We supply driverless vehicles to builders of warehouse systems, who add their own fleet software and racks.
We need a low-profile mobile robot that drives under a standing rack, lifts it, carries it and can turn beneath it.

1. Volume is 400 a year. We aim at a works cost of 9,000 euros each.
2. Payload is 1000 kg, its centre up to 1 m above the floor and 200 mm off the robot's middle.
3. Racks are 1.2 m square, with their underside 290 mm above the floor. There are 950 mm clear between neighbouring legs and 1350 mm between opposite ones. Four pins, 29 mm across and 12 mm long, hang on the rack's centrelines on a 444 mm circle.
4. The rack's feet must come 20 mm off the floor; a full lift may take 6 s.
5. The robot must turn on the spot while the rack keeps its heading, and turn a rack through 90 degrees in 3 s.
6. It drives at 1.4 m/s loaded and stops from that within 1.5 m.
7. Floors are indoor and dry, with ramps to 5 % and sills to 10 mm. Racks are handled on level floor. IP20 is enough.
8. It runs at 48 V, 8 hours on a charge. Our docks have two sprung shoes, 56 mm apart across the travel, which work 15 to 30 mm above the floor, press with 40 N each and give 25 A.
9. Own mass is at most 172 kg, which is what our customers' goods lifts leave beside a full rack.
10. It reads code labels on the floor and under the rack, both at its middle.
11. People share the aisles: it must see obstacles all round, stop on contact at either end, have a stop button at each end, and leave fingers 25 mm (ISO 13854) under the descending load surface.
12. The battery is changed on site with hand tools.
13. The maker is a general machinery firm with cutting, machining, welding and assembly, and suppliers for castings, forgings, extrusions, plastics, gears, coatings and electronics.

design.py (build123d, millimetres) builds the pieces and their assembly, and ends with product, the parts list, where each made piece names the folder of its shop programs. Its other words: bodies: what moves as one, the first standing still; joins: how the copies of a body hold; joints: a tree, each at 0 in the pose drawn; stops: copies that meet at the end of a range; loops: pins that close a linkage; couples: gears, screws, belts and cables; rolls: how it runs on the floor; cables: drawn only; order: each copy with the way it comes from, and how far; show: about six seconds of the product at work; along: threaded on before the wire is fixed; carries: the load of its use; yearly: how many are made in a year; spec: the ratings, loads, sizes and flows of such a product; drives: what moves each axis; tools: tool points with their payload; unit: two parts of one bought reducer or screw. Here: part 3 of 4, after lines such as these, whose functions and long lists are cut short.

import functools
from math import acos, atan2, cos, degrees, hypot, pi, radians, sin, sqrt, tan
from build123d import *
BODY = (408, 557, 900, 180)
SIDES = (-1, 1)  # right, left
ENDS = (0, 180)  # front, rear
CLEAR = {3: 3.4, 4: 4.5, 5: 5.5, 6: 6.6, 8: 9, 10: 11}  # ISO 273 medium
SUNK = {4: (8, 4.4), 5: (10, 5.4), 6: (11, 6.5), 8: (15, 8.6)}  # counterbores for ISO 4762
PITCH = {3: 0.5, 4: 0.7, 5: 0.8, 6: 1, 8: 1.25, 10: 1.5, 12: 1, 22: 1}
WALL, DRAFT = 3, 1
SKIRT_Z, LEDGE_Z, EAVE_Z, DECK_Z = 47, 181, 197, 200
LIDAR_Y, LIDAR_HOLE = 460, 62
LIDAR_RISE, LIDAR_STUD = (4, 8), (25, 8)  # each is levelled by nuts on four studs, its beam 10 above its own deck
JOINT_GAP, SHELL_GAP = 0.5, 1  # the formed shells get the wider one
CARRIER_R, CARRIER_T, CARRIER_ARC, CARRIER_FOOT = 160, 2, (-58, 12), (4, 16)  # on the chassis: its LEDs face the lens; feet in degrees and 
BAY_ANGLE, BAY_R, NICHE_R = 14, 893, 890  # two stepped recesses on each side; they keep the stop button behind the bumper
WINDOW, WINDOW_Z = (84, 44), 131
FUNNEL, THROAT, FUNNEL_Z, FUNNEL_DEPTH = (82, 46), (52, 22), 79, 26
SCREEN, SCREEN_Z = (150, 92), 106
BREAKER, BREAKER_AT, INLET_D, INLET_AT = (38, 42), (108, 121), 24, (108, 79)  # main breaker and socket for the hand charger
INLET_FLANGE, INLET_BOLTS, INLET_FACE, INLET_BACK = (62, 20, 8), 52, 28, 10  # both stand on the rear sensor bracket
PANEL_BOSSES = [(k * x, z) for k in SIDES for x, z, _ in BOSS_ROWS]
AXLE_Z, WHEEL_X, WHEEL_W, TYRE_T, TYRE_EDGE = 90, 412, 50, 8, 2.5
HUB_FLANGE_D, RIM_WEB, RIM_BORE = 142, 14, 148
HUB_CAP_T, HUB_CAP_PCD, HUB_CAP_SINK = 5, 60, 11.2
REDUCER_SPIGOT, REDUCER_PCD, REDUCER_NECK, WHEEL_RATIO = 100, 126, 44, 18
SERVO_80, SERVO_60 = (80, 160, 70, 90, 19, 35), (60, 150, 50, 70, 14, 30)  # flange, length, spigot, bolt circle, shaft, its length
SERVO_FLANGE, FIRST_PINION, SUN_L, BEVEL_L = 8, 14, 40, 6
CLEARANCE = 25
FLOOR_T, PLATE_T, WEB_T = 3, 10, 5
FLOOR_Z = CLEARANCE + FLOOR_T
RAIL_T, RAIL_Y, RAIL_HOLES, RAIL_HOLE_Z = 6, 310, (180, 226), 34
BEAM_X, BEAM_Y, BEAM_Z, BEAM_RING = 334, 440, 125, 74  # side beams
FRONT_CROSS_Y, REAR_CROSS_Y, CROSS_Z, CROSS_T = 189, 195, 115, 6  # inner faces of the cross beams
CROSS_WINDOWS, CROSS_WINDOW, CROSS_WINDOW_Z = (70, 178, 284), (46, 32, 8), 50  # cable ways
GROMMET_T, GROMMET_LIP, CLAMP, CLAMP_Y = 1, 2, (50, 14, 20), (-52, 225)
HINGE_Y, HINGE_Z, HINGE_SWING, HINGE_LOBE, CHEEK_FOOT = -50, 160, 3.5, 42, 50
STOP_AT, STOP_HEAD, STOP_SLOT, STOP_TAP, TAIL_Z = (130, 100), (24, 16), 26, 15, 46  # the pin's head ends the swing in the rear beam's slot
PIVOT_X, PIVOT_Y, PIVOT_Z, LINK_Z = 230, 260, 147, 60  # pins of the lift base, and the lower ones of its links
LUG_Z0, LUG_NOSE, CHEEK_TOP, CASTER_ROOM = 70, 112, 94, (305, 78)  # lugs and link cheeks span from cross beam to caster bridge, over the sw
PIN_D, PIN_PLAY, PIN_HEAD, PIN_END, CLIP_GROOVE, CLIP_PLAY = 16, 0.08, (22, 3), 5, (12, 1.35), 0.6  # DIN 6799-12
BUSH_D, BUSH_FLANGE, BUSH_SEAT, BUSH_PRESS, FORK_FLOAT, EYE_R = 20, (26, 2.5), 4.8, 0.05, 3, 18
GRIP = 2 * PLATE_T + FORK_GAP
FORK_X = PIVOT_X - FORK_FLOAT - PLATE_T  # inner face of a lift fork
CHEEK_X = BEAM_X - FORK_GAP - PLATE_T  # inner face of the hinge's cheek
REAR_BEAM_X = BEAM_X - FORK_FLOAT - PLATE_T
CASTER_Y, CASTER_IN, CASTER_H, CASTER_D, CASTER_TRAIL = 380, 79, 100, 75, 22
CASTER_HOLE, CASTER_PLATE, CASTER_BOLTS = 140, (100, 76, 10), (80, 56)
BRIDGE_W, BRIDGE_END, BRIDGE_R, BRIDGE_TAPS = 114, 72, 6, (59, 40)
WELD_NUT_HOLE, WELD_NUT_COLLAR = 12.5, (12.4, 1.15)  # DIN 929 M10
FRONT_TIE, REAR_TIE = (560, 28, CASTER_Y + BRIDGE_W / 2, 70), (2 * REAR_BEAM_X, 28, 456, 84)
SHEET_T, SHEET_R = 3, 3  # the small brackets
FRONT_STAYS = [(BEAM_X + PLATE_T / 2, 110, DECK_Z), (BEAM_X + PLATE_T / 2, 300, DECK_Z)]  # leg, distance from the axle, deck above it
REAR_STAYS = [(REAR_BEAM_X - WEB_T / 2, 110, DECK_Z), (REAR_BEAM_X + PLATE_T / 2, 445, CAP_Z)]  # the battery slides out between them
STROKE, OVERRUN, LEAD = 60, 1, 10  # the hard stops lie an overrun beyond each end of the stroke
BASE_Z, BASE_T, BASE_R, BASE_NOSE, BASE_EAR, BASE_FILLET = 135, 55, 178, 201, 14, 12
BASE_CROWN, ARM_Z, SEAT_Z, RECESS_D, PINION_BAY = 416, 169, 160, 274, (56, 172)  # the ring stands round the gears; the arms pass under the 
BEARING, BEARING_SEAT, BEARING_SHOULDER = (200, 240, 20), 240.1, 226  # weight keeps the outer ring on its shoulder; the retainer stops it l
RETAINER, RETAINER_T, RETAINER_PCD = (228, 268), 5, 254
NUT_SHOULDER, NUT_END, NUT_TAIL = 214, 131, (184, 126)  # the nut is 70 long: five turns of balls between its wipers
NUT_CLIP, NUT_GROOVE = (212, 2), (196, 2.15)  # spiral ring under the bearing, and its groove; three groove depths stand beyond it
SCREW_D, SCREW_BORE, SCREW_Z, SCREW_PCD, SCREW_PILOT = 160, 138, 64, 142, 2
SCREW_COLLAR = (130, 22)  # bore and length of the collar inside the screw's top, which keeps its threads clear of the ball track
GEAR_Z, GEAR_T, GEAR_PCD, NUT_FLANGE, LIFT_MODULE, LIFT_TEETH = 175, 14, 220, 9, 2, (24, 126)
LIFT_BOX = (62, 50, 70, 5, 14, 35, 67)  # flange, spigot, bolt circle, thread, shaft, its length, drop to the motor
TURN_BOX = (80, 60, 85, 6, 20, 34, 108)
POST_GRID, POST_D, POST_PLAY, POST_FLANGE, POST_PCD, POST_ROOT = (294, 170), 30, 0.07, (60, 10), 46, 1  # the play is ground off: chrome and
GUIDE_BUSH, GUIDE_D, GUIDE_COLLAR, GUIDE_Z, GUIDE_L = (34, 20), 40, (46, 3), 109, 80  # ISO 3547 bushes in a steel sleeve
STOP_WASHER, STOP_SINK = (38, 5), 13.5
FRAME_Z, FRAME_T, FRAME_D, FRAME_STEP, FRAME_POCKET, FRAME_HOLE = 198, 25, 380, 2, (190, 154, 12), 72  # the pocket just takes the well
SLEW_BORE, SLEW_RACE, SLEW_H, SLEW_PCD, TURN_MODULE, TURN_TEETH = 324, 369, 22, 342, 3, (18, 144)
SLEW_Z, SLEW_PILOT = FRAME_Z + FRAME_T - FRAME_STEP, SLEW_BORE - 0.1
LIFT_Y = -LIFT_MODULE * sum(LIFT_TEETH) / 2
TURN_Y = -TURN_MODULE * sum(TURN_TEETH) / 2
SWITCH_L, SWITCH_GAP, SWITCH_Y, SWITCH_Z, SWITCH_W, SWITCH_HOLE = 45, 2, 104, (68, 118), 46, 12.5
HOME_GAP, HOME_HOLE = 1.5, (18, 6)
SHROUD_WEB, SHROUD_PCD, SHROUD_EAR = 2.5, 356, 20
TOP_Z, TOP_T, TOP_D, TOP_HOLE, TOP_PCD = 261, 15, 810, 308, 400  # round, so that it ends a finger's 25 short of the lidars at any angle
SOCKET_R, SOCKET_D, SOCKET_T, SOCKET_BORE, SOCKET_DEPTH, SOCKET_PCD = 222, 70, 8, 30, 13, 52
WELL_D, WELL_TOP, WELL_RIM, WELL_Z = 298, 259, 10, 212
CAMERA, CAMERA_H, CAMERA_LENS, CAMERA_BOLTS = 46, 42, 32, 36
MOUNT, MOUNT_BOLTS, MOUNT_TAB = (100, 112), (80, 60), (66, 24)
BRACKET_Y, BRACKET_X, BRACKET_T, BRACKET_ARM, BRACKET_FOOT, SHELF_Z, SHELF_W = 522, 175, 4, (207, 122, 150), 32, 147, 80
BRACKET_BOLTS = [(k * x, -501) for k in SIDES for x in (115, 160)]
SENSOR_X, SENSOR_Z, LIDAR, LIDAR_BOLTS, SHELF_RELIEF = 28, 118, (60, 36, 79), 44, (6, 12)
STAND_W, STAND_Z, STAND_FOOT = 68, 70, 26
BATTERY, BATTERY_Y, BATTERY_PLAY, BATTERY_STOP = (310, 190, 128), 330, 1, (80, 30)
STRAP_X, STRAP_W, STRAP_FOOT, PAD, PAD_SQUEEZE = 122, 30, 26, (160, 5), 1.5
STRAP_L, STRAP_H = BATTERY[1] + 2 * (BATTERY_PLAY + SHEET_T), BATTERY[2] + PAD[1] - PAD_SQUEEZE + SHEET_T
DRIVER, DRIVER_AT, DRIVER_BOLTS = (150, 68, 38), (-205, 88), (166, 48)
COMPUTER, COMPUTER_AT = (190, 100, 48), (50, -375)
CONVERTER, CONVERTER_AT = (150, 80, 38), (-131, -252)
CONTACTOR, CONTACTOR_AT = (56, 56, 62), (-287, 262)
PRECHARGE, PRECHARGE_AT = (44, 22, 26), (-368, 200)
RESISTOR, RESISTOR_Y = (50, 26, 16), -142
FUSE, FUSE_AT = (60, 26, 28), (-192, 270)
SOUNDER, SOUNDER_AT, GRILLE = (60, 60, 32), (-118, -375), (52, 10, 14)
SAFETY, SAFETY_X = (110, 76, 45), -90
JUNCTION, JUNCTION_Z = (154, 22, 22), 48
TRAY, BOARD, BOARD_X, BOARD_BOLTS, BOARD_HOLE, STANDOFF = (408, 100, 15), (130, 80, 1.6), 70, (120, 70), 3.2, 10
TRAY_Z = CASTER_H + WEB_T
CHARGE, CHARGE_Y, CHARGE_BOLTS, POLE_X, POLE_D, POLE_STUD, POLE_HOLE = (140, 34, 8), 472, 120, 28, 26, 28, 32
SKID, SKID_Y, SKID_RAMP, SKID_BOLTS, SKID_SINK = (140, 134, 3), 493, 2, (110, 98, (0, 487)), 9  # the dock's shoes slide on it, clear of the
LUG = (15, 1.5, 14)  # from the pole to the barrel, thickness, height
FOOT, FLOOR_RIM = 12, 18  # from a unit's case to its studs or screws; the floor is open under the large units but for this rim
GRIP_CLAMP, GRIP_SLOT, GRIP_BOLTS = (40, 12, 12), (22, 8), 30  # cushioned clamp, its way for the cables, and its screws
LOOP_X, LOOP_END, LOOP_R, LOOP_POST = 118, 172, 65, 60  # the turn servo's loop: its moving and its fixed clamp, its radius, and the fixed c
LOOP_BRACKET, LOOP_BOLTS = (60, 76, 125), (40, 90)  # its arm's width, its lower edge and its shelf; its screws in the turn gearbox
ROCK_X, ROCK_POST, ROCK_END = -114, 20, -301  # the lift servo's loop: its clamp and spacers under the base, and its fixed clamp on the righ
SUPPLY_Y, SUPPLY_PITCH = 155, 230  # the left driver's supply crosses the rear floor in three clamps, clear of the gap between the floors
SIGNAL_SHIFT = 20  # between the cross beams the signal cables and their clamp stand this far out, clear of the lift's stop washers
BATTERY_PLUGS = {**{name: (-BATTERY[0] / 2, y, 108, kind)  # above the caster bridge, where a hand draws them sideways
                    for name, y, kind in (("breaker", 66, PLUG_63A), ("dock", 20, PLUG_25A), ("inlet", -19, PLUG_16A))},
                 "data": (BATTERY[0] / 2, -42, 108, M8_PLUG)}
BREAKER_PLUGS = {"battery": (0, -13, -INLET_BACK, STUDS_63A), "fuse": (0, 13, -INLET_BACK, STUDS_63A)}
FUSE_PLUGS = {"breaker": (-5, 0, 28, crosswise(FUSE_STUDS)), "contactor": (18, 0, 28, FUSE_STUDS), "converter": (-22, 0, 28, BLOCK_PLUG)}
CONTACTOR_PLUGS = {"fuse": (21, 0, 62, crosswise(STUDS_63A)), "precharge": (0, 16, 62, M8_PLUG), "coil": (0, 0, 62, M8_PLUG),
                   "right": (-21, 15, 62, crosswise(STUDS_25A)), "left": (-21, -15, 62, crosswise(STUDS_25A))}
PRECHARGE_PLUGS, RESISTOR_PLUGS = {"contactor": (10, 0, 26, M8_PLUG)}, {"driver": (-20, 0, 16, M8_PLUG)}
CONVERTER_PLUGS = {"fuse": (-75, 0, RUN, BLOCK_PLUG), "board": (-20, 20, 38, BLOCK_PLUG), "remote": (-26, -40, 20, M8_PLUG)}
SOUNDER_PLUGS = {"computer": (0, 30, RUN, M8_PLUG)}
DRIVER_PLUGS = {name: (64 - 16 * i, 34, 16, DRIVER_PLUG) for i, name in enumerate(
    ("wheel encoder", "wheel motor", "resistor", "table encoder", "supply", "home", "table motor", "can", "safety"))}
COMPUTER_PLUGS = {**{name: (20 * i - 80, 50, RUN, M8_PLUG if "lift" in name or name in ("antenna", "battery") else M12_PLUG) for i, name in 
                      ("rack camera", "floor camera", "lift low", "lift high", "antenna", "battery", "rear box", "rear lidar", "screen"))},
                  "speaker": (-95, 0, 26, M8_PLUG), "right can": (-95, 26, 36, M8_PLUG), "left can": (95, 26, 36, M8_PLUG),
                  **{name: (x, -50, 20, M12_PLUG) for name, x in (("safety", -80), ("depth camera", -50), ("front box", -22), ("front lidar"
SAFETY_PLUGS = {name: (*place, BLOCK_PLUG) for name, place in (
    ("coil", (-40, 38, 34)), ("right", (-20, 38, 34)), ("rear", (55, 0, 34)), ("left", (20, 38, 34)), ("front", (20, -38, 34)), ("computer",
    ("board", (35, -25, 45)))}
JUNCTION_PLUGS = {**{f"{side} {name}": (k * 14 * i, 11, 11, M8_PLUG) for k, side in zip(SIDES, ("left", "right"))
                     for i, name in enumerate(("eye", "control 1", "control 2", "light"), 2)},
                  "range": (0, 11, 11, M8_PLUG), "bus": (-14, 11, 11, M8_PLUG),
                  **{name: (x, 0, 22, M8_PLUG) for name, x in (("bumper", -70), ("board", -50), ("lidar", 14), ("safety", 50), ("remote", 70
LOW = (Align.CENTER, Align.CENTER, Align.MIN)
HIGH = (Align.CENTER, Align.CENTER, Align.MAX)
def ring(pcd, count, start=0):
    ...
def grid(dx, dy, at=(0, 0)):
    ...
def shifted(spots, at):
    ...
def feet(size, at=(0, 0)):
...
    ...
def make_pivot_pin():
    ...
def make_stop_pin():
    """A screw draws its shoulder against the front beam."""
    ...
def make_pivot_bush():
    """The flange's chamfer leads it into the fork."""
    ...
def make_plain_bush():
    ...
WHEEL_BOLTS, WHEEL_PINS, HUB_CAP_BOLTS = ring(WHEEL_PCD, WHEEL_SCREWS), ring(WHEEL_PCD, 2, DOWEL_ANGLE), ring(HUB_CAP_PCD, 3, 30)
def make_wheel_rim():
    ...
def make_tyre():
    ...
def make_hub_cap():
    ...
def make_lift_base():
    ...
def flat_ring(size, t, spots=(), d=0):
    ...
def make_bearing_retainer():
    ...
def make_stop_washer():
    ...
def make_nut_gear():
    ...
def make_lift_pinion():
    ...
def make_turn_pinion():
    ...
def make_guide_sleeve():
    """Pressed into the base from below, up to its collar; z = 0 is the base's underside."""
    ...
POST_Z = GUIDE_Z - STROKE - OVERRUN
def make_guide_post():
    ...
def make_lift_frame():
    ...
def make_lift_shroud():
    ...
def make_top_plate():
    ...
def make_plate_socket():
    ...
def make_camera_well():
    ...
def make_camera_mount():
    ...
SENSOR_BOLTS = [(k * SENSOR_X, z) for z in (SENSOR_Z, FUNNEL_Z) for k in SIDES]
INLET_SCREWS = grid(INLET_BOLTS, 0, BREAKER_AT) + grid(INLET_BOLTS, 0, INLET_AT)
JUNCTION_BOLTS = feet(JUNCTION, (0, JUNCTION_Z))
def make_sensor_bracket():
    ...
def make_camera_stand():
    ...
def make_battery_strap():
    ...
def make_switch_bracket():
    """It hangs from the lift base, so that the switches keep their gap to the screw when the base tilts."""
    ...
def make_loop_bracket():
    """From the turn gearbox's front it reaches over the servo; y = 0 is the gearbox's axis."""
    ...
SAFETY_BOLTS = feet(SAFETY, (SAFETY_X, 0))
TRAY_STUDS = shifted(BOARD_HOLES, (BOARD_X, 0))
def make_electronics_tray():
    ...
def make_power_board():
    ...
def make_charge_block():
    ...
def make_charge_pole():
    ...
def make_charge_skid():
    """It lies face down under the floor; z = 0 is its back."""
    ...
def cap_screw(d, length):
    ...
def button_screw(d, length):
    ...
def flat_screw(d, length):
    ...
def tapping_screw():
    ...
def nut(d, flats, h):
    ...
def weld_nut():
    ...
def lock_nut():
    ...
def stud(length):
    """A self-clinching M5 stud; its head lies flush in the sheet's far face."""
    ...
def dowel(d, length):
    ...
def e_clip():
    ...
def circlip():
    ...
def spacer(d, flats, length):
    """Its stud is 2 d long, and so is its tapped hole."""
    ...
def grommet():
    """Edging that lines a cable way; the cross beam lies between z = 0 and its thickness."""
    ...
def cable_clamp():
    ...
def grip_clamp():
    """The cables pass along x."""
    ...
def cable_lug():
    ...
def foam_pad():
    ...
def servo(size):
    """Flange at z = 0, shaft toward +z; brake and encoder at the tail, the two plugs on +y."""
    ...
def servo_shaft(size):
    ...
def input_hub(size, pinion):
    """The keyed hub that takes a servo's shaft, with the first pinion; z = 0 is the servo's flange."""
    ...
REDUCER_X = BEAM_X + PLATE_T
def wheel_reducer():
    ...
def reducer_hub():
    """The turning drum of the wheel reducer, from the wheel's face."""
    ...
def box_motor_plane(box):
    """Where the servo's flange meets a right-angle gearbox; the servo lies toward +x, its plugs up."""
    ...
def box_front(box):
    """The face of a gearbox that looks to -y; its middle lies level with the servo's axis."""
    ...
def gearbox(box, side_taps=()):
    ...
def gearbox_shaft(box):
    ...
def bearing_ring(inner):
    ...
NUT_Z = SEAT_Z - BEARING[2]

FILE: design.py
def ball_nut():
    d, top, (groove, width), (tail, low) = BEARING[0], FRAME_Z - 2 * OVERRUN, NUT_GROOVE, NUT_TAIL
    with BuildPart() as p:
        add(turned([(SCREW_D + 0.1, low), (tail, low), (tail, NUT_END), (d - 2, NUT_END), (d, NUT_END + 1), (d, NUT_Z - width), (groove, NUT_Z - width),
                    (groove, NUT_Z), (d, NUT_Z), (d, SEAT_Z), (NUT_SHOULDER, SEAT_Z), (NUT_SHOULDER, GEAR_Z - NUT_FLANGE), (BEARING[1], GEAR_Z - NUT_FLANGE),
                    (BEARING[1], GEAR_Z), (d - 0.05, GEAR_Z), (d - 0.05, top - 1), (d - 2, top), (SCREW_D + 0.1, top)]))
        bores(ring(GEAR_PCD, 8), 6, GEAR_Z - NUT_FLANGE, GEAR_Z)
    return p.part


def ball_screw():
    top, (collar, collar_l) = FRAME_Z + SCREW_PILOT, SCREW_COLLAR
    with BuildPart() as p:
        add(turned(sleeve(collar, SCREW_D - 0.04, SCREW_Z, top)))
        seats([(0, 0)], SCREW_BORE, SCREW_Z, top - collar_l)
        bores(SCREW_BOLTS, 6, top - 14, top)
    return p.part


def slewing_inner():
    with BuildPart() as p:
        add(turned(sleeve(SLEW_BORE, SLEW_RACE - 0.1, 0, SLEW_H)))
        counterbores(SLEW_BOLTS, 6, SLEW_H, 0)
    return p.part


def slewing_gear():
    with BuildPart() as p:
        extrude(teeth(TURN_MODULE, TURN_TEETH[1]), amount=-SLEW_H)
        bores([(0, 0)], SLEW_RACE + 0.1, -SLEW_H, 0)
        bores(TOP_BOLTS, 8, -17, 0)
        bores(TOP_PINS, 8, -8, 0)
        bores([HOME_AT], HOME_HOLE[0], -SLEW_H, HOME_HOLE[1] - SLEW_H)  # the home switch sees it
    return p.part


def caster_plate():
    l, w, t = CASTER_PLATE
    with BuildPart() as p:
        with BuildSketch(Plane.XY.offset(CASTER_H - t)):
            RectangleRounded(l, w, 9)
        extrude(amount=t)
        bores(grid(*CASTER_BOLTS), CLEAR[10], CASTER_H - t, CASTER_H)
        bores([(0, 0)], 30.1, CASTER_H - t, CASTER_H)
    return p.part


def caster_fork():
    top = CASTER_H - CASTER_PLATE[2]
    with BuildPart() as p:
        add(turned([(0, top - 10), (70, top - 10), (70, top - 0.1), (30, top - 0.1), (30, CASTER_H - 1), (0, CASTER_H - 1)]))
        with BuildSketch(Plane.YZ):
            Polygon((-28, top - 9), (CASTER_TRAIL - 13, CASTER_D / 2), (CASTER_TRAIL + 13, CASTER_D / 2), (32, top - 9), align=None)
            with Locations((CASTER_TRAIL, CASTER_D / 2)):
                Circle(14)
                Circle(7.55, mode=Mode.SUBTRACT)
        extrude(amount=7.8, both=True)
    return p.part


def caster_wheels():
    half = [(15, 8), (CASTER_D - 4, 8), (CASTER_D, 10), (CASTER_D, 28), (CASTER_D - 4, 30), (CASTER_D - 20, 30), (CASTER_D - 22, 27), (0, 27)]
    return turned(half + [(d, -z) for d, z in half[::-1]])


# ---------------------------------------------------------------- bought sensors and electrics
def plug_seat(size, x, y, z):
    """Where a plug stands on a case: on its top, its back, a long side or an end."""
    if z < 0 or z == size[2]:
        return Plane((x, y, z), (1, 0, 0), (0, 0, z))
    return Plane((x, y, z), (1, 0, 0), (0, y, 0)) if 2 * abs(y) == size[1] else Plane((x, y, z), (0, 1, 0), (x, 0, 0))

def plug_bodies(size, plugs):
    for *place, (width, height, length) in plugs.values():
        with Locations(plug_seat(size, *place)):
            Box(width, height, length, align=LOW)


def unit(size, plugs, fins=0, spots=None):
    """A cased unit on two feet."""
    l, w, h = size
    with BuildPart() as p:
        with BuildSketch():
            RectangleRounded(l, w, 3)
        extrude(amount=h)
        Box(l + 2 * FOOT + 14, w - 6, SHEET_T, align=LOW)
        if fins:
            with Locations((0, 0, h)), GridLocations(l / (fins + 1), 0, fins, 1):
                Box(l / (fins + 1) / 2, w, 8, align=HIGH, mode=Mode.SUBTRACT)
        plug_bodies(size, plugs)
        bores(spots or feet(size), CLEAR[5], 0, SHEET_T)
    return p.part


def speaker():
    """Its cone looks down, through the floor."""
    with BuildPart() as p:
        add(unit(SOUNDER, SOUNDER_PLUGS))
        add(turned([(0, 0), (GRILLE[0], 0), (GRILLE[0], 2), (16, 10), (0, 7)]), mode=Mode.SUBTRACT)
    return p.part


def battery():
    l, w, h = BATTERY
    with BuildPart() as p:
        Box(l, w, h, align=LOW)
        fillet(p.edges().filter_by(Axis.X).group_by(Axis.Z)[-1], 12)
        plug_bodies(BATTERY, BATTERY_PLUGS)
    return p.part


def lidar():
    side, base, height = LIDAR
    with BuildPart() as p:
        with BuildSketch():
            RectangleRounded(side, side, 5)
        extrude(amount=base)
        add(turned([(0, base), (52, base), (52, base + 6), (46, base + 8), (35, height - 4), (37, height - 4), (37, height - 1), (35, height), (0, height)]))
        bores(grid(LIDAR_BOLTS, LIDAR_BOLTS), 4, 0, 9)
        with BuildSketch(Plane.XY.offset(base)), GridLocations(side - 12, side - 12, 2, 2):  # the case's screws
            Circle(3.2)
            Circle(2.7, mode=Mode.SUBTRACT)
            RegularPolygon(1.4, 6)
        extrude(amount=-1.5, mode=Mode.SUBTRACT)
    return p.part


def code_camera():
    """Its face is z = 0, and it looks to +z."""
    with BuildPart() as p:
        with BuildSketch():
            RectangleRounded(CAMERA, CAMERA, 3)
        extrude(amount=-CAMERA_H)
        add(turned([(0, 0), (CAMERA_LENS, 0), (CAMERA_LENS, 5), (CAMERA_LENS - 6, 5), (CAMERA_LENS - 10, 2), (0, 3)]))
        bores(grid(CAMERA_BOLTS, CAMERA_BOLTS), 4, -9, 0)
    return p.part


SENSOR_DEPTH = BODY[1] - BRACKET_Y  # from the bracket to the back of the panel's face
DEPTH_TAPS = grid(2 * SENSOR_X, 0, (0, SENSOR_Z - WINDOW_Z))


def depth_camera():
    with BuildPart() as p:
        with BuildSketch():
            RectangleRounded(WINDOW[0] - 1, WINDOW[1] - 1, 2)
        extrude(amount=SENSOR_DEPTH)
        with BuildSketch(Plane.XY.offset(SENSOR_DEPTH)):  # lenses and projector
            with Locations((-31, 0)):
                Circle(8)
                Circle(4, mode=Mode.SUBTRACT)
            with Locations((-9, 0)):
                RectangleRounded(15, 15, 4)
                RectangleRounded(9, 9, 2, mode=Mode.SUBTRACT)
            with Locations((6, 0)):
                Circle(3)
            with Locations((20, 0)):
                SlotOverall(32, 12, rotation=90)
        extrude(amount=-1.5, mode=Mode.SUBTRACT)
        bores(DEPTH_TAPS, 4, 0, 9)
    return p.part


def range_sensor():
    front = SENSOR_DEPTH + WALL - FUNNEL_DEPTH
    with BuildPart() as p:
        Box(2 * SENSOR_X + 12, 28, front - WALL - JOINT_GAP, align=LOW)
        with BuildSketch():
            RectangleRounded(THROAT[0] - 5, THROAT[1] - 5, 2)
        extrude(amount=front)
        with BuildSketch(Plane.XY.offset(front)):
            RectangleRounded(13, 14, 4)
            with Locations(*grid(32, 0)):
                Circle(4.5)
        extrude(amount=1.5)
        bores(grid(2 * SENSOR_X, 0), 4, 0, 8)
    return p.part


def touch_screen():
    with BuildPart() as p:
        with BuildSketch():
            RectangleRounded(SCREEN[0] - 1, SCREEN[1] - 1, 2)
        extrude(amount=SENSOR_DEPTH + 3)
        with Locations((0, 0, SENSOR_DEPTH + 3)):
            Box(SCREEN[0] - 18, SCREEN[1] - 14, 1, align=HIGH, mode=Mode.SUBTRACT)
        bores(shifted(SENSOR_BOLTS, (0, -SCREEN_Z)), 4, 0, 9)
    return p.part


def inlet_case(section):
    """The flanged case of a unit that passes through the sensor bracket, whose face is z = 0."""
    with BuildPart() as p:
        extrude(Pos(0, 0, -INLET_BACK) * section, amount=INLET_BACK + INLET_FACE)
        Box(*INLET_FLANGE, align=LOW)
        bores(grid(INLET_BOLTS, 0), 4, 0, INLET_FLANGE[2])
    return p.part


def breaker():
    case = inlet_case(RectangleRounded(*BREAKER, 2))
    with BuildPart() as p:
        add(case)
        with BuildSketch(Plane.YZ):  # the rocker
            Polygon((-14, INLET_FACE), (14, INLET_FACE), (14, INLET_FACE + 1), (0, INLET_FACE + 1), (-14, INLET_FACE + 5), align=None)
        extrude(amount=9, both=True)
        plug_bodies(BREAKER, BREAKER_PLUGS)
    return p.part


def charge_socket():
    case = inlet_case(Circle(INLET_D / 2))
    with BuildPart() as p:
        add(case)
        with BuildSketch(Plane.XY.offset(INLET_FACE)):
            Circle(INLET_D / 2 - 2)
            Circle(INLET_D / 2 - 4, mode=Mode.SUBTRACT)
            with PolarLocations(4, 3, 90):
                Circle(1.3)
        extrude(amount=-12, mode=Mode.SUBTRACT)
    return p.part


BARREL = 16
PANEL_T = WALL * cos(radians(BAY_ANGLE))


def control(head):
    """A 22 mm panel device from the corners of its head; z = 0 is the panel's face."""
    return turned([(0, -BARREL), (22, -BARREL), (22, 0), *head])


def stop_button():
    return control([(29, 0), (29, 3), (24, 4), (24, 6), (29, 7), (29, 10), (31, 11), (31, 17), (27, 19.5), (0, 20)])


def push_button():
    return control([(29, 0), (29, 5), (26, 7), (20, 7), (20, 5), (0, 5.5)])


def key_switch():
    with BuildPart() as p:
        add(control([(32, 0), (32, 4), (27, 8), (0, 8)]))
        with Locations((0, 0, 8)):
            Box(10, 3, 5, align=HIGH, mode=Mode.SUBTRACT)
    return p.part


def contact_block():
    with BuildPart() as p:
        Cylinder(14.5, 8, align=HIGH)
        with Locations((0, 0, -8)):
            Box(28, 34, 32, align=HIGH)
        bores([(0, 0)], 22, -BARREL, 0)
    return p.part


def eye_sensor():
    return turned([(0, -24), (12, -24), (12, 0), (15, 0), (14, 1.5), (8, 1.5), (7, 0.5), (0, 1)])


def proximity_switch():
    return turned([(0, 0), (12, 0), (12, -SWITCH_L), (0, -SWITCH_L)])


def antenna():
    with BuildPart() as p:
        with BuildSketch():
            SlotOverall(BRIDGE_TAPS[1] + 14, 16, rotation=90)
        extrude(amount=SHEET_T)
        add(turned([(0, 0), (16, 0), (15, 12), (10, 16), (8, 70), (0, 72)]))
        bores([(0, y) for _, y in BRIDGE_HOLES], CLEAR[5], 0, SHEET_T)
    return p.part


# ---------------------------------------------------------------- places
def at(spots, z, plane=Pos(), down=False):
    """Places of screws and the like; down turns them over."""
    return [plane * Pos(x, y, z) * Rot(180 * down, 0, 0) for x, y in spots]


def each(planes, spots, z, down=False):
    return [place for plane in planes for place in at(spots, z, plane, down)]


def axle(x):
    return [Location(Plane((k * x, 0, AXLE_Z), x_dir=(0, k, 0), z_dir=(k, 0, 0))) for k in SIDES]


def upright(x, y=0, t=PLATE_T):
    """Both places of a plate that stands along y, with its inner face at x."""
    return [Location(Plane.YZ.offset(x if k > 0 else -x - t)) * Pos(y, 0) for k in SIDES]


def pivots(x):
    """Places along the eight pins, x outward from each fork's inner face."""
    forks = [(CHEEK_X, HINGE_Y, HINGE_Z), (FORK_X, PIVOT_Y, LINK_Z), (FORK_X, -PIVOT_Y, PIVOT_Z), (FORK_X, PIVOT_Y, PIVOT_Z)]
    return [Location(Plane((k * (inner + x), y, z), x_dir=(0, 0, -1), z_dir=(k, 0, 0))) for inner, y, z in forks for k in SIDES]


BOTH_ENDS = [Rot(0, 0, a) for a in ENDS]
NOSES = [end * Location(Plane.XZ.offset(BRACKET_Y)) for end in BOTH_ENDS]
WHEELS, REDUCERS = axle(WHEEL_X), axle(REDUCER_X)
WHEEL_SERVOS = [place * Rot(0, 0, 90 * k) for k, place in zip(SIDES, axle(REDUCER_X - REDUCER_NECK))]
LIFT_AT, TURN_AT = Pos(0, LIFT_Y, BASE_Z), Pos(0, TURN_Y, FRAME_Z)
BOX_SERVOS = [LIFT_AT * Rot(0, 0, 180) * Location(box_motor_plane(LIFT_BOX)), TURN_AT * Location(box_motor_plane(TURN_BOX))]
BRIDGES = [Pos(x, y) * Rot(0, 0, 180 * (x < 0)) for x, y in CASTERS]
SHORT_STAYS, LONG_STAYS = ([Pos(k * x, way * y, z - DECK_Z) * Rot(0, 0, 180 * (k < 0)) for way, (x, y, z) in zip(SIDES, pair) for k in SIDES]
                           for pair in zip(FRONT_STAYS, REAR_STAYS))
BUSHED, LOCATING = pivots(PLATE_T + FORK_FLOAT), (1, 2, 3, 5)  # the left hinge, the links' lower eyes and the left lug locate
FLANGED_BUSHES = [BUSHED[i] * face for i in LOCATING for face in (Pos(), Pos(0, 0, PLATE_T) * Rot(180, 0, 0))]
PLAIN_BUSHES = [place for i, place in enumerate(BUSHED) if i not in LOCATING]
CORNERS = at(grid(2 * BEAM_X - CORNER_W, 0), 0)
RESISTORS = [place * Pos(0, RESISTOR_Y, CROSS_Z) * Rot(0, 0, 90) for place in CORNERS]
BREAKER_ON, INLET_ON = NOSES[1] * Pos(*BREAKER_AT), NOSES[1] * Pos(*INLET_AT)
DRIVERS = [place * Pos(k * DRIVER_AT[0], DRIVER_AT[1] - AXLE_Z) for k, place in zip(SIDES, REDUCERS)]
JUNCTIONS = [place * Pos(0, JUNCTION_Z, -BRACKET_T) * Rot(0, 180, 0) for place in NOSES]
CONTROLS = [end * Location(place) for rear, end in enumerate(BOTH_ENDS) for place in button_places(rear)]
EYE_PLACES = [end * Location(place) for end in BOTH_ENDS for place in EYES]
SWITCHES = [Location(Plane.XZ.offset(-SCREW_D / 2 - SWITCH_GAP)) * Pos(0, z) for z in SWITCH_Z]
TRAY_AT = Pos(0, -CASTER_Y, TRAY_Z)
SAFETY_ON, BOARD_ON = TRAY_AT * Pos(SAFETY_X, 0, SHEET_T), TRAY_AT * Pos(BOARD_X, 0, SHEET_T + STANDOFF)
BATTERY_ON, COMPUTER_ON, CONVERTER_ON, SOUNDER_ON = at([(0, BATTERY_Y), COMPUTER_AT, CONVERTER_AT, SOUNDER_AT], FLOOR_Z)
CONTACTOR_ON, PRECHARGE_ON, FUSE_ON = (place * Rot(0, 0, 90) for place in at([CONTACTOR_AT, PRECHARGE_AT, FUSE_AT], FLOOR_Z))
LIDARS, LIDAR_HOLES = [end * Pos(0, -LIDAR_Y, SHELF_Z + rise) for end, rise in zip(BOTH_ENDS, LIDAR_RISE)], grid(LIDAR_BOLTS, LIDAR_BOLTS)
SHELVES = each(BOTH_ENDS, [(0, -LIDAR_Y)], SHELF_Z)
LAMPS = [end * Pos(k * (BODY[0] - BODY[3]), -turns(BODY)[0][1]) * Rot(0, 0, k * (sum(CARRIER_ARC) / 2 + 90) - 90) for end in BOTH_ENDS for k in SIDES]
# Clamps of the turn servo's loop, on the lift and on the tray, and of the lift servo's, on the base and on the lug
GRIPS = [Pos(LOOP_X, TURN_Y, LOOP_BRACKET[2]), Pos(LOOP_END, TURN_Y - 2 * LOOP_R, TRAY_Z + SHEET_T + LOOP_POST),
         Pos(ROCK_X, LIFT_Y, BASE_Z - ROCK_POST) * Rot(180, 0, 0), Pos(-PIVOT_X - PLATE_T / 2, ROCK_END, LUG_NOSE)]
GEARBOX_TAPS = grid(LOOP_BOLTS[0], 0, (0, LOOP_BOLTS[1] - FRAME_Z + TURN_BOX[6]))
ANTENNA_ON = BRIDGES[3] * Pos(-BRIDGE_TAPS[0], 0, TRAY_Z)
PLATE_Z, MOUNT_Z, ON_FLOOR = TOP_Z - TOP_T, WELL_Z + WALL, FLOOR_Z + SHEET_T
STRAPS = grid(2 * STRAP_X, 0, (0, BATTERY_Y))
WASHER_Z = FLOOR_Z + CHARGE[2]
LUG_Z = WASHER_Z + 1.6 + 6.8
HOME_Z, CLIP_Z = PLATE_Z - SLEW_H - HOME_GAP, CLIP_PLAY + CLIP_GROOVE[1] - 0.03
STOP_PINS = [Location(Plane((k * BEAM_X, *STOP_AT), x_dir=(0, 0, -1), z_dir=(-k, 0, 0))) for k in SIDES]
NEAR, MID, FAR = CROSS_WINDOWS
GROMMETS = [Location(Plane.XZ.offset(y)) * Pos(x, CROSS_WINDOW_Z)
            for y, ways in ((FRONT_CROSS_Y, (-FAR, NEAR, MID, FAR)), (-REAR_CROSS_Y - CROSS_T, (-MID, MID, FAR))) for x in ways]
CLAMPS = [Pos(x, y, FLOOR_Z) for y, ways in zip(CLAMP_Y, ((-FAR, MID + SIGNAL_SHIFT, FAR), (MID, FAR))) for x in ways]
CLAMPS += [Pos(k * SUPPLY_PITCH, SUPPLY_Y, FLOOR_Z) * Rot(0, 0, 90) for k in (-1, 0, 1)]


def floor_nuts(studs, first=len(BRACKET_BOLTS)):
    """The nuts of a floor's studs; the first ones stand on the thicker sensor bracket."""
    return at(studs[:first], FLOOR_Z + BRACKET_T) + at(studs[first:], ON_FLOOR)


if __name__ == "__main__":
    front_beam, rear_beam, hinge_cheek, link_cheek = make_front_beam(), make_rear_beam(), make_hinge_cheek(), make_link_cheek()
    lug, link, short_stay, long_stay = make_lift_lug(), make_swing_link(), make_short_stay(), make_long_stay()
    bridge, strip, front_rail, rear_rail = make_caster_bridge(), make_bumper_strip(), make_front_rail(), make_rear_rail()
    pin, bush, rim, tyre, hub_cap = make_pivot_pin(), make_pivot_bush(), make_wheel_rim(), make_tyre(), make_hub_cap()
    guide, post, stop_washer, socket = make_guide_sleeve(), make_guide_post(), make_stop_washer(), make_plate_socket()
    bracket, strap, pole, left_light, right_light = make_sensor_bracket(), make_battery_strap(), make_charge_pole(), make_left_light(), make_right_light()

    def copies(shape, places):
        return [place * shape for place in places]

    assembly = Compound(children=[
        Pos(0, 0, CLEARANCE) * make_front_floor(),  # Front floor-1
        Pos(0, 0, CLEARANCE) * make_rear_floor(),  # Rear floor-1
        *copies(front_beam, upright(BEAM_X)),  # Front beam
        *copies(rear_beam, upright(REAR_BEAM_X)),  # Rear beam
        Location(Plane.XZ.offset(FRONT_CROSS_Y)) * make_front_cross_beam(),  # Front cross beam-1
        Location(Plane.XZ.offset(-REAR_CROSS_Y - CROSS_T)) * make_rear_cross_beam(),  # Rear cross beam-1
        *copies(hinge_cheek, upright(CHEEK_X)),  # Hinge cheek
        *copies(link_cheek, upright(FORK_X) + upright(FORK_X + GRIP - PLATE_T)),  # Link cheek
        *copies(lug, upright(PIVOT_X)),  # Lift lug
        *copies(make_corner_deck(), CORNERS),  # Corner deck
        *copies(make_corner_web(), upright(PIVOT_X, t=WEB_T)),  # Corner web
        *copies(link, upright(PIVOT_X, PIVOT_Y)),  # Swing link
        *copies(bridge, BRIDGES),  # Caster bridge
        Location(Plane.XZ.offset(FRONT_TIE[2])) * make_front_tie(),  # Front tie-1
        Location(Plane.XZ.offset(-REAR_TIE[2] - CROSS_T)) * make_rear_tie(),  # Rear tie-1
        *copies(short_stay, SHORT_STAYS),  # Short stay
        *copies(long_stay, LONG_STAYS),  # Long stay
        *copies(make_battery_stop(), [Location(Plane.YZ.offset(x - WEB_T / 2)) * Pos(y, 0) for x, y in BATTERY_STOPS]),  # Battery stop
        *copies(strip, BOTH_ENDS),  # Bumper strip
        *copies(front_rail, [Rot(0, 0, 180) * Location(Plane.YZ.offset(x)) for x in (BODY[0] - RAIL_T, -BODY[0])]),  # Front rail
        *copies(rear_rail, [Location(Plane.YZ.offset(x)) for x in (-BODY[0], BODY[0] - RAIL_T)]),  # Rear rail
        *copies(pin, pivots(GRIP)),  # Pivot pin
        *copies(bush, FLANGED_BUSHES),  # Pivot bush
        *copies(make_plain_bush(), PLAIN_BUSHES),  # Plain bush
        *copies(make_stop_pin(), STOP_PINS),  # Stop pin
        *copies(flat_ring((9, 28), 3), each(STOP_PINS, [(0, 0)], -PLATE_T - 3)),  # Stop pin washer
        *copies(cap_screw(8, 16), each(STOP_PINS, [(0, 0)], -PLATE_T - 3, True)),  # Stop pin screw
        *copies(e_clip(), pivots(-CLIP_Z)),  # Pin clip
        *copies(caster_plate(), at(CASTERS, 0)),  # Caster plate
        *copies(caster_fork(), at(CASTERS, 0)),  # Caster fork
        *copies(caster_wheels(), [Pos(x, y + CASTER_TRAIL, CASTER_D / 2) * Rot(0, 90, 0) for x, y in CASTERS]),  # Caster wheels
        *copies(cap_screw(10, 25), each(BRIDGES, grid(*CASTER_BOLTS), CASTER_H - CASTER_PLATE[2], True)),  # Caster screw
        *copies(weld_nut(), [place * Rot(0, 0, 30) for place in each(BRIDGES, grid(*CASTER_BOLTS), TRAY_Z)]),  # Weld nut
        *copies(wheel_reducer(), REDUCERS),  # Wheel reducer
        *copies(reducer_hub(), WHEELS),  # Reducer hub
        *copies(input_hub(SERVO_80, SUN_L), WHEEL_SERVOS),  # Reducer input
        *copies(cap_screw(6, 20), each(REDUCERS, REDUCER_HOLES, -PLATE_T, True)),  # Reducer screw
        *copies(servo(SERVO_80), WHEEL_SERVOS),  # Wheel servo
        *copies(servo_shaft(SERVO_80), WHEEL_SERVOS),  # Wheel servo shaft
        *copies(servo(SERVO_60), BOX_SERVOS),  # Table servo
        *copies(servo_shaft(SERVO_60), BOX_SERVOS),  # Table servo shaft
        *copies(cap_screw(5, 16), each(WHEEL_SERVOS, ring(SERVO_80[3], 4, 45), -SERVO_FLANGE, True) + each(BOX_SERVOS, ring(SERVO_60[3], 4, 45), -SERVO_FLANGE, True)),  # Servo screw
        *copies(rim, WHEELS),  # Wheel rim
        *copies(tyre, WHEELS),  # Tyre
        *copies(hub_cap, WHEELS),  # Hub cap
        *copies(cap_screw(6, 20), each(WHEELS, WHEEL_BOLTS, -SUNK[6][1])),  # Wheel screw
        *copies(dowel(6, 20), each(WHEELS, WHEEL_PINS, -RIM_WEB - 8)),  # Wheel dowel
        *copies(flat_screw(5, 12), each(WHEELS, HUB_CAP_BOLTS, 0)),  # Hub cap screw
        Pos() * make_lift_base(),  # Lift base-1
        Pos(0, 0, NUT_Z) * bearing_ring(False),  # Nut bearing outer-1
        Pos(0, 0, NUT_Z) * bearing_ring(True),  # Nut bearing inner-1
        Pos(0, 0, SEAT_Z) * make_bearing_retainer(),  # Bearing retainer-1
        *copies(cap_screw(5, 16), at(RETAINER_BOLTS, SEAT_Z + RETAINER_T)),  # Retainer screw
        Pos() * ball_nut(),  # Ball nut-1
        Pos() * ball_screw(),  # Ball screw-1
        Pos(0, 0, NUT_Z - NUT_CLIP[1]) * circlip(),  # Nut circlip-1
        Pos(0, 0, GEAR_Z) * make_nut_gear(),  # Nut gear-1
        *copies(cap_screw(6, 20), at(ring(GEAR_PCD, 8), GEAR_Z + GEAR_T)),  # Gear screw
        LIFT_AT * Rot(0, 0, 180) * gearbox(LIFT_BOX),  # Lift gearbox-1
        LIFT_AT * gearbox_shaft(LIFT_BOX),  # Lift gearbox shaft-1
        BOX_SERVOS[0] * input_hub(SERVO_60, BEVEL_L),  # Lift gearbox input-1
        *copies(cap_screw(5, 30), at(LIFT_BOX_BOLTS, SEAT_Z - SUNK[5][1])),  # Lift gearbox screw
        LIFT_AT * make_lift_pinion(),  # Lift pinion-1
        LIFT_AT * Pos(0, 0, LIFT_BOX[5] + 1) * flat_ring((5.5, 18), 2),  # Lift pinion washer-1
        LIFT_AT * Pos(0, 0, LIFT_BOX[5] + 3) * cap_screw(5, 12),  # Lift pinion screw-1
        *copies(guide, at(POSTS, BASE_Z)),  # Guide sleeve
        *copies(turned(sleeve(POST_D, GUIDE_BUSH[0], 0, GUIDE_BUSH[1])), at(POSTS, GUIDE_Z) + at(POSTS, GUIDE_Z + GUIDE_L, down=True)),  # Guide bush
        *copies(post, at(POSTS, POST_Z)),  # Guide post
        *copies(stop_washer, at(POSTS, POST_Z, down=True)),  # Stop washer
        *copies(cap_screw(6, 20), at(POST_BOLTS, WELL_Z)),  # Post screw
        *copies(flat_screw(6, 20), at(POSTS, POST_Z - STOP_WASHER[1], down=True)),  # Stop screw
        Pos() * make_lift_frame(),  # Lift frame-1
        Pos() * make_lift_shroud(),  # Lift shroud-1
        *copies(button_screw(4, 10), at(SHROUD_BOLTS, FRAME_Z - SHROUD_WEB, down=True)),  # Shroud screw
        *copies(cap_screw(6, 16), at(SCREW_BOLTS, WELL_Z - SUNK[6][1])),  # Frame screw
        TURN_AT * gearbox(TURN_BOX, GEARBOX_TAPS),  # Turn gearbox-1
        TURN_AT * gearbox_shaft(TURN_BOX),  # Turn gearbox shaft-1
        BOX_SERVOS[1] * input_hub(SERVO_60, BEVEL_L),  # Turn gearbox input-1
        *copies(cap_screw(6, 25), at(TURN_BOX_BOLTS, SLEW_Z - SUNK[6][1])),  # Turn gearbox screw
        TURN_AT * make_turn_pinion(),  # Turn pinion-1
        TURN_AT * Pos(0, 0, TURN_BOX[5] + 1) * flat_ring((9, 28), 3),  # Turn pinion washer-1
        TURN_AT * Pos(0, 0, TURN_BOX[5] + 4) * button_screw(8, 16),  # Turn pinion screw-1
        Pos(0, 0, SLEW_Z) * slewing_inner(),  # Slewing ring-1
        Pos(0, 0, PLATE_Z) * slewing_gear(),  # Slewing gear-1
        *copies(cap_screw(6, 25), at(SLEW_BOLTS, SLEW_Z + SLEW_H - SUNK[6][1])),  # Slewing screw
        Pos(0, 0, TOP_Z) * make_top_plate(),  # Top plate-1
        *copies(cap_screw(8, 20), at(TOP_BOLTS, TOP_Z - SUNK[8][1])),  # Plate screw
        *copies(dowel(8, 16), at(TOP_PINS, PLATE_Z - 8)),  # Plate dowel
        *copies(socket, [Rot(0, 0, 90 * i) * Pos(SOCKET_R, 0, TOP_Z) for i in range(4)]),  # Plate socket
        *copies(cap_screw(4, 10), at(SOCKET_BOLTS, TOP_Z - SUNK[4][1])),  # Socket screw
        Pos() * make_camera_well(),  # Camera well-1
        Pos(0, 0, MOUNT_Z) * make_camera_mount(),  # Camera mount-1
        *copies(button_screw(4, 16), at(grid(*MOUNT_BOLTS), MOUNT_Z + SHEET_T)),  # Well screw
        Pos(0, 0, FLOOR_Z) * make_camera_stand(),  # Camera stand-1
        *copies(code_camera(), at([(0, 0)], MOUNT_Z) + at([(0, 0)], STAND_Z, down=True)),  # Code camera
        *copies(button_screw(4, 10), at(grid(CAMERA_BOLTS, CAMERA_BOLTS), MOUNT_Z + SHEET_T) + at(grid(CAMERA_BOLTS, CAMERA_BOLTS), STAND_Z - SHEET_T, down=True)),  # Camera screw
        Pos() * make_switch_bracket(),  # Switch bracket-1
        *copies(cap_screw(5, 12), at(SWITCH_BOLTS, BASE_Z - SHEET_T, down=True)),  # Switch bracket screw
        *copies(proximity_switch(), SWITCHES + at([HOME_AT], HOME_Z)),  # Position switch
        *copies(nut(12, 18, 6), [Location(Plane.XZ.offset(-y)) * Pos(0, z) for y in (SWITCH_Y, SWITCH_Y + SHEET_T + 6) for z in SWITCH_Z] + at([HOME_AT], FRAME_Z - 6)),  # Switch nut
        Pos() * make_front_shell(),  # Front shell-1
        BOTH_ENDS[1] * make_rear_shell(),  # Rear shell-1
        *copies(button_screw(5, 8), [place for rear, end in enumerate(BOTH_ENDS) for pair, z in shell_screws(rear) for place in at(pair, z, end)]),  # Shell screw
        *copies(left_light, BOTH_ENDS),  # Left light
        *copies(right_light, BOTH_ENDS),  # Right light
        *copies(make_light_carrier(), LAMPS),  # Light carrier
        *copies(led_strip(), LAMPS),  # LED strip
        *copies(bumper(), BOTH_ENDS),  # Bumper
        Pos() * make_front_panel(),  # Front panel-1
        BOTH_ENDS[1] * make_rear_panel(),  # Rear panel-1
        *copies(bracket, BOTH_ENDS),  # Sensor bracket
        *copies(tapping_screw(), each(NOSES, PANEL_BOSSES, -BRACKET_T, True)),  # Panel screw
        *copies(lidar(), LIDARS),  # Lidar
        *copies(turned([(0, 0), (4, 0), (4, -LIDAR_STUD[0]), (0, -LIDAR_STUD[0])]), each(LIDARS, LIDAR_HOLES, LIDAR_STUD[1])),  # Lidar stud
        *copies(nut(4, 7, 2.2), each(SHELVES, LIDAR_HOLES, 0)),  # Levelling nut
        *copies(nut(4, 7, 2.2), each(SHELVES, LIDAR_HOLES, -BRACKET_T, True)),  # Lidar nut
        NOSES[0] * Pos(0, WINDOW_Z) * depth_camera(),  # Depth camera-1
        NOSES[0] * Pos(0, FUNNEL_Z) * range_sensor(),  # Range sensor-1

        NOSES[1] * Pos(0, SCREEN_Z) * touch_screen(),  # Screen-1
        *copies(button_screw(4, 10), each(NOSES, SENSOR_BOLTS, -BRACKET_T, True)),  # Sensor screw
        BREAKER_ON * breaker(),  # Main breaker-1
        INLET_ON * charge_socket(),  # Charge socket-1
        *copies(button_screw(4, 10), at(INLET_SCREWS, -BRACKET_T, NOSES[1], True)),  # Inlet screw
        *copies(stop_button(), CONTROLS[0::3]),  # Stop button
        *copies(push_button(), CONTROLS[1::3]),  # Push button
        *copies(key_switch(), CONTROLS[2::3]),  # Key switch
        *copies(contact_block(), each(CONTROLS, [(0, 0)], -PANEL_T)),  # Contact block
        *copies(eye_sensor(), EYE_PLACES),  # Corner sensor
        *copies(nut(12, 18, 6), each(EYE_PLACES, [(0, 0)], -PANEL_T - 6.07)),  # Sensor nut
        *copies(unit(JUNCTION, JUNCTION_PLUGS), JUNCTIONS),  # Junction box
        *copies(cap_screw(5, 16), each(JUNCTIONS, feet(JUNCTION), SHEET_T)),  # Junction screw
        *copies(lock_nut(), each(NOSES, JUNCTION_BOLTS, 0)),  # Junction nut
        BATTERY_ON * battery(),  # Battery-1
        *copies(strap, at(STRAPS, FLOOR_Z)),  # Battery strap
        *copies(foam_pad(), at(STRAPS, FLOOR_Z + STRAP_H - SHEET_T)),  # Strap pad
        *copies(unit(DRIVER, DRIVER_PLUGS, 12, grid(*DRIVER_BOLTS)), DRIVERS),  # Servo driver
        *copies(cap_screw(5, 12), each(DRIVERS, grid(*DRIVER_BOLTS), SHEET_T)),  # Driver screw
        *copies(unit(RESISTOR, RESISTOR_PLUGS, 6), RESISTORS),  # Brake resistor
        *copies(cap_screw(5, 8), each(RESISTORS, feet(RESISTOR), SHEET_T)),  # Resistor screw
        COMPUTER_ON * unit(COMPUTER, COMPUTER_PLUGS, 15),  # Computer-1
        CONVERTER_ON * unit(CONVERTER, CONVERTER_PLUGS),  # Converter-1
        CONTACTOR_ON * unit(CONTACTOR, CONTACTOR_PLUGS),  # Contactor-1
        PRECHARGE_ON * unit(PRECHARGE, PRECHARGE_PLUGS),  # Precharge relay-1
        FUSE_ON * unit(FUSE, FUSE_PLUGS),  # Main fuse-1
        SOUNDER_ON * speaker(),  # Speaker-1
        *copies(stud(15), at(FRONT_STUDS, CLEARANCE)),  # Front stud
        *copies(stud(15), at(REAR_STUDS, CLEARANCE)),  # Rear stud
        *copies(lock_nut(), floor_nuts(FRONT_STUDS)),  # Front nut
        *copies(lock_nut(), floor_nuts(REAR_STUDS)),  # Rear nut
        *copies(grommet(), GROMMETS),  # Grommet
        *copies(cable_clamp(), CLAMPS),  # Cable clamp
        Pos(0, TURN_Y) * make_loop_bracket(),  # Loop bracket-1
        *copies(cap_screw(5, 12), at(GEARBOX_TAPS, SHEET_T, TURN_AT * Location(box_front(TURN_BOX)))),  # Loop bracket screw
        *copies(spacer(4, 7, LOOP_POST), at(LOOP_FEET, SHEET_T, TRAY_AT)),  # Long spacer
        *copies(spacer(4, 7, ROCK_POST), at(ROCK_TAPS, BASE_Z, down=True)),  # Short spacer
        *copies(grip_clamp(), GRIPS),  # Loop clamp
        *copies(button_screw(4, 16), each(GRIPS, GRIP_HOLES, GRIP_CLAMP[2])),  # Loop clamp screw
        TRAY_AT * make_electronics_tray(),  # Electronics tray-1
        SAFETY_ON * unit(SAFETY, SAFETY_PLUGS),  # Safety controller-1
        *copies(cap_screw(5, 16), at(SAFETY_BOLTS, 2 * SHEET_T, TRAY_AT)),  # Controller screw
        *copies(lock_nut(), at(SAFETY_BOLTS, 0, TRAY_AT, True)),  # Controller nut
        *copies(cap_screw(5, 8), at(TRAY_BOLTS, SHEET_T, TRAY_AT) + at(BRIDGE_HOLES, TRAY_Z + SHEET_T, BRIDGES[3])),  # Bridge screw
        *copies(spacer(3, 5.5, STANDOFF), at(TRAY_STUDS, SHEET_T, TRAY_AT)),  # Board spacer
        BOARD_ON * make_power_board(),  # Power board-1
        *copies(cap_screw(3, 6), at(TRAY_STUDS, SHEET_T + STANDOFF + BOARD[2], TRAY_AT)),  # Board screw
        ANTENNA_ON * antenna(),  # Antenna-1
        Pos(0, CHARGE_Y, FLOOR_Z) * make_charge_block(),  # Charge block-1
        *copies(pole, at(POLES, FLOOR_Z)),  # Charge pole
        *copies(flat_ring((8.4, 16), 1.6), at(POLES, WASHER_Z)),  # Pole washer
        *copies(nut(8, 13, 6.8), at(POLES, WASHER_Z + 1.6) + at(POLES, LUG_Z + LUG[1])),  # Pole nut
        *copies(cable_lug(), at(POLES, LUG_Z)),  # Cable lug
        *copies(stud(20), at(CHARGE_STUDS, CLEARANCE)),  # Charge stud
        *copies(lock_nut(), at(CHARGE_STUDS, WASHER_Z)),  # Charge nut
        Pos(0, SKID_Y, CLEARANCE) * Rot(0, 180, 0) * make_charge_skid(),  # Charge skid-1
        *copies(flat_screw(4, 8), at(SKID_SCREWS, CLEARANCE - SKID[2], down=True)),  # Skid screw
    ])


# ---------------------------------------------------------------- product
def n(name, *span):
    """Names of copies: n("Pin", 3) is the third, n("Pin", 1, 4) the first four."""
    return [f"{name}-{i}" for i in range(span[0], span[-1] + 1)]


def one(*names):
    return [f"{name}-1" for name in names]


def tapped(d, spots, z0, z1, plane=Plane.XY, male=False):
    return [{"male": male, "d": d, "pitch": PITCH[d], "from": list(plane.from_local_coords((x, y, z0))), "to": list(plane.from_local_coords((x, y, z1)))}
            for x, y in spots]


def made(material, finish, *names):
    return {name: {"folder": name.lower().replace(" ", "_"), "material": material, "finish": finish} for name in names}


def bought(name, grams, finish, *threads, **more):
    return {"bought": name, "grams": grams, "finish": finish, **({"threads": sum(threads, [])} if threads else {}), **more}


def put(names, way=(0, 0, 1), travel=300):
    return {"put": names, "from": list(way), "travel": travel}


def past(up, back):
    """The way round something that overhangs."""
    return [[0, 0, up], [0, back, 0], [0, 0, 200]]


def group(name, *steps):
    return {"group": name, "steps": list(steps)}


def hinge(name, on, point, axis, **more):
    return {"name": name, "type": "hinge", "on": on, "moves": name, "at": list(point), "axis": list(axis), **more}


X, Y, Z, DOWN, CENTRE = (1, 0, 0), (0, 1, 0), (0, 0, 1), (0, 0, -1), [(0, 0)]
HANDS = list(zip((1, 2), SIDES, ("right", "left")))
REDUCER = "planetary wheel reducer 18:1, 100 N m, 8 kN radial"
WHEEL_SERVO = "servo motor 48 V 750 W, 80 flange, with brake and encoder"
TABLE_SERVO = "servo motor 48 V 600 W, 60 flange, with brake and absolute encoder"
LIFT_GEARBOX, TURN_GEARBOX = "right-angle planetary gearbox 8:1, size 60", "right-angle planetary gearbox 25:1, size 80"
BALL_SCREW = "hollow ball screw 160 x 10 for lifting tables, preloaded flanged nut of five turns with wipers, static 330 kN and 4.5 kN m"
NUT_BEARING = "sealed four-point bearing 200 x 240 x 20"
SLEWING_RING, CASTER = "sealed four-point slewing ring, outer gear m3 z144", "twin-wheel swivel caster 75 mm, 500 kg"
BARREL_THREAD, INLET_THREADS = tapped(22, CENTRE, 0, -BARREL, male=True), tapped(4, grid(INLET_BOLTS, 0), 0, INLET_FLANGE[2])
BLACK, STEEL, CHASSIS = "black plastic", "steel", "#55575a paint"
SCREWS = {  # class 8.8; those in tapped holes are set with thread-locker
    "ISO4762 M10x25": ["Caster screw"], "ISO4762 M8x20": ["Plate screw"], "ISO4762 M8x16": ["Stop pin screw"], "ISO7380 M8x16": ["Turn pinion screw"],
    "ISO4762 M6x25": ["Turn gearbox screw", "Slewing screw"], "ISO4762 M6x20": ["Reducer screw", "Wheel screw", "Post screw", "Gear screw"],
    "ISO4762 M6x16": ["Frame screw"], "ISO4762 M5x30": ["Lift gearbox screw"], "ISO4762 M5x16": ["Servo screw", "Controller screw", "Junction screw", "Retainer screw"],
    "ISO4762 M5x12": ["Loop bracket screw", "Lift pinion screw", "Switch bracket screw", "Driver screw"], "ISO4762 M5x8": ["Bridge screw", "Resistor screw"],
    "ISO4762 M4x10": ["Socket screw"], "ISO4762 M3x6": ["Board screw"],
    "ISO7380 M5x8": ["Shell screw"], "ISO7380 M4x16": ["Well screw", "Loop clamp screw"],
    "ISO7380 M4x10": ["Camera screw", "Sensor screw", "Shroud screw", "Inlet screw"],
    "ISO10642 M6x20": ["Stop screw"], "ISO10642 M4x8": ["Skid screw"],
    "ISO10642 M5x12": ["Hub cap screw"], "TAPPING 4.2x13": ["Panel screw"], "STUD M5x15": ["Front stud", "Rear stud"], "STUD M5x20": ["Charge stud"],
    "ISO2338 6x20": ["Wheel dowel"], "ISO2338 8x16": ["Plate dowel"], "DIN6799 12": ["Pin clip"], "ISO7089 M8": ["Pole washer"],
    "ISO4035 M12x1": ["Switch nut", "Sensor nut"], "ISO4032 M8": ["Pole nut"], "ROD M4x25": ["Lidar stud"], "ISO4035 M4": ["Levelling nut", "Lidar nut"],
    "ISO7040 M5": ["Front nut", "Rear nut", "Charge nut", "Controller nut", "Junction nut"],
}
BLACKENED = ("Plate screw", "Wheel screw", "Hub cap screw", "Socket screw", "Well screw", "Camera screw", "Wheel dowel")


def gearbox_threads(box):
    return tapped(box[3], ring(box[2], 4, 45), 0, -10) + tapped(5, ring(SERVO_60[3], 4, 45), 0, TAP_DEPTH, box_motor_plane(box))


pieces = {
    **made("structural steel S355", CHASSIS, "Front floor", "Rear floor", "Front beam", "Rear beam", "Front cross beam", "Rear cross beam", "Hinge cheek",
           "Link cheek", "Lift lug", "Caster bridge", "Front rail", "Rear rail", "Short stay", "Long stay", "Battery stop", "Corner deck",
           "Corner web", "Front tie", "Rear tie"),
    **made("mild steel S235", CHASSIS, "Bumper strip", "Light carrier"),
    **made("mild steel S235", "zinc steel", "Loop bracket"),
    **made("structural steel S355", "zinc steel", "Swing link", "Bearing retainer", "Stop washer"),
    **made("alloy steel 42CrMo4", "blackened steel", "Pivot pin", "Stop pin", "Nut gear", "Lift pinion", "Turn pinion"),
    **made("phosphor bronze", "bronze", "Pivot bush", "Plain bush"),
    **made("steel C45", "chrome", "Guide post"),
    **made("structural steel S355", "blackened steel", "Guide sleeve"),
    **made("TPU", "#48494b plastic", "Tyre"),
    **made("aluminium 6061-T6", "#58595b paint", "Wheel rim", "Hub cap"),
    **made("aluminium 6061-T6", "aluminium", "Lift base", "Lift frame"),
    **made("aluminium 6061-T6", "#38393b paint", "Top plate"),
    **made("steel C45", "#4a4b4d paint", "Plate socket"),
    **made("ABS", "#404143 plastic", "Camera well", "Lift shroud"),
    **made("aluminium 5052-H32", "black paint", "Camera mount"),
    **made("aluminium 5052-H32", "aluminium", "Sensor bracket", "Camera stand", "Battery strap", "Switch bracket", "Electronics tray"),
    **made("ABS", "#f0f0f2 plastic", "Front shell", "Rear shell"),
    **made("PC-ABS", "#3a3b3d plastic", "Front panel", "Rear panel"),
    **made("PC", "#b4f6fa plastic", "Left light", "Right light"),
    **made("FR4", "green", "Power board"),
    **made("acetal (POM)", BLACK, "Charge block", "Charge skid"),
    **made("copper", "nickel", "Charge pole"),
    **{name: {"bought": size, **({"finish": "blackened steel"} if name in BLACKENED else {})} for size, names in SCREWS.items() for name in names},
    "Lift pinion washer": bought("ISO 7094 washer 5.5 x 18 x 2", 4, "zinc steel"),
    **{name: bought("ISO 7094 washer 9 x 28 x 3", 13, "zinc steel") for name in ("Turn pinion washer", "Stop pin washer")},
    "Guide bush": bought("ISO 3547 wrapped bush 30 x 34 x 20, PTFE-lined, runs dry", 30, "tin"),
    "Board spacer": bought("hexagon spacer M3 x 10, male and female", 2, "brass", tapped(3, CENTRE, 0, -6, male=True), tapped(3, CENTRE, STANDOFF, 4)),
    "Weld nut": bought("DIN 929 hexagon weld nut M10", 10, CHASSIS, tapped(10, CENTRE, -WELD_NUT_COLLAR[1], 8), material="mild steel S235"),
    **{name: bought(f"hexagon spacer M4 x {length}, male and female", grams, "zinc steel", tapped(4, CENTRE, 0, -8, male=True), tapped(4, CENTRE, length, length - 8))
       for name, length, grams in (("Long spacer", LOOP_POST, 20), ("Short spacer", ROCK_POST, 7))},
    "Loop clamp": bought("cushioned strain relief clamp 22 x 8, two halves, for two M4", 6, BLACK, material="PA6-GF30"),
    "Nut circlip": bought("spiral circlip for a 200 shaft, two turns of flat wire 8 x 1", 80, "blackened steel", material="spring steel", flexible=True),
    "Grommet": bought("edge grommet for 6 mm plate", 3, "black rubber", material="rubber EPDM"),
    "Cable clamp": bought("flat cable clamp 50 mm, latching, self-adhesive", 6, BLACK, material="PA6"),
    "Cable lug": bought("angled tube lug M8 for 6 mm2", 6, "tin", material="copper"),
    "Strap pad": bought("foam tape 30 x 5, self-adhesive", 4, "black rubber", material="foam"),
    "Caster plate": bought(CASTER, 450, "zinc steel"),
    "Caster fork": bought(CASTER, 550, "zinc steel"),
    "Caster wheels": bought(CASTER, 750, "#303032 plastic"),
    "Wheel reducer": bought(REDUCER, 4000, "blackened steel", tapped(6, ring(REDUCER_PCD, 12), 0, 12),
                            tapped(5, ring(SERVO_80[3], 4, 45), -REDUCER_NECK, TAP_DEPTH - REDUCER_NECK)),
    "Reducer hub": bought(REDUCER, 2380, STEEL, tapped(6, WHEEL_BOLTS, -RIM_WEB, -2 * RIM_WEB), tapped(5, HUB_CAP_BOLTS, -HUB_CAP_T, -HUB_CAP_T - 10)),
    "Reducer input": bought(REDUCER, 120, STEEL),
    "Wheel servo": bought(WHEEL_SERVO, 2500, "black paint"),
    "Wheel servo shaft": bought(WHEEL_SERVO, 800, STEEL),
    "Table servo": bought(TABLE_SERVO, 1600, "black paint"),
    "Table servo shaft": bought(TABLE_SERVO, 400, STEEL),
    "Lift gearbox": bought(LIFT_GEARBOX, 1350, "aluminium", gearbox_threads(LIFT_BOX)),
    "Lift gearbox shaft": bought(LIFT_GEARBOX, 300, STEEL, tapped(5, CENTRE, LIFT_BOX[5], LIFT_BOX[5] - 16)),
    "Lift gearbox input": bought(LIFT_GEARBOX, 80, STEEL),
    "Turn gearbox": bought(TURN_GEARBOX, 3400, "aluminium", gearbox_threads(TURN_BOX), tapped(5, GEARBOX_TAPS, 0, -10, box_front(TURN_BOX))),
    "Turn gearbox shaft": bought(TURN_GEARBOX, 800, STEEL, tapped(8, CENTRE, TURN_BOX[5], TURN_BOX[5] - 16)),
    "Turn gearbox input": bought(TURN_GEARBOX, 80, STEEL),
    "Nut bearing outer": bought(NUT_BEARING, 900, STEEL),
    "Nut bearing inner": bought(NUT_BEARING, 1000, STEEL),
    "Ball nut": bought(BALL_SCREW, 6550, STEEL, tapped(6, ring(GEAR_PCD, 8), GEAR_Z, GEAR_Z - NUT_FLANGE)),
    "Ball screw": bought(BALL_SCREW, 5200, STEEL, tapped(6, SCREW_BOLTS, FRAME_Z + SCREW_PILOT, FRAME_Z + SCREW_PILOT - 14)),
    "Slewing ring": bought(SLEWING_RING, 4000, "blackened steel"),
    "Slewing gear": bought(SLEWING_RING, 6500, "blackened steel", tapped(8, TOP_BOLTS, 0, -17)),
    "Code camera": bought("code reading camera 24 V 4 W with ring light", 150, BLACK, tapped(4, grid(CAMERA_BOLTS, CAMERA_BOLTS), 0, -9)),
    "Position switch": bought("inductive proximity switch M12 x 1, 4 mm range, 24 V PNP", 25, "nickel", tapped(12, CENTRE, 0, -SWITCH_L, male=True)),
    "LED strip": bought("LED strip 24 V 3 W, self-adhesive, 185 mm", 10, "white plastic"),
    "Bumper": bought("safety contact edge 20 x 18, self-adhesive, with end caps", 320, "#242426 rubber", material="rubber EPDM"),
    "Lidar": bought("2D safety lidar 24 V 4 W, 270 degrees, Ethernet and two field outputs", 220, "#202022 plastic",
                    tapped(4, grid(LIDAR_BOLTS, LIDAR_BOLTS), 0, 9)),
    "Depth camera": bought("depth camera 24 V 5 W", 160, "#454648 plastic", tapped(4, DEPTH_TAPS, 0, 9)),
    "Range sensor": bought("time-of-flight obstacle sensor 24 V 1 W, 0 to 10 V", 35, BLACK, tapped(4, grid(2 * SENSOR_X, 0), 0, 8)),
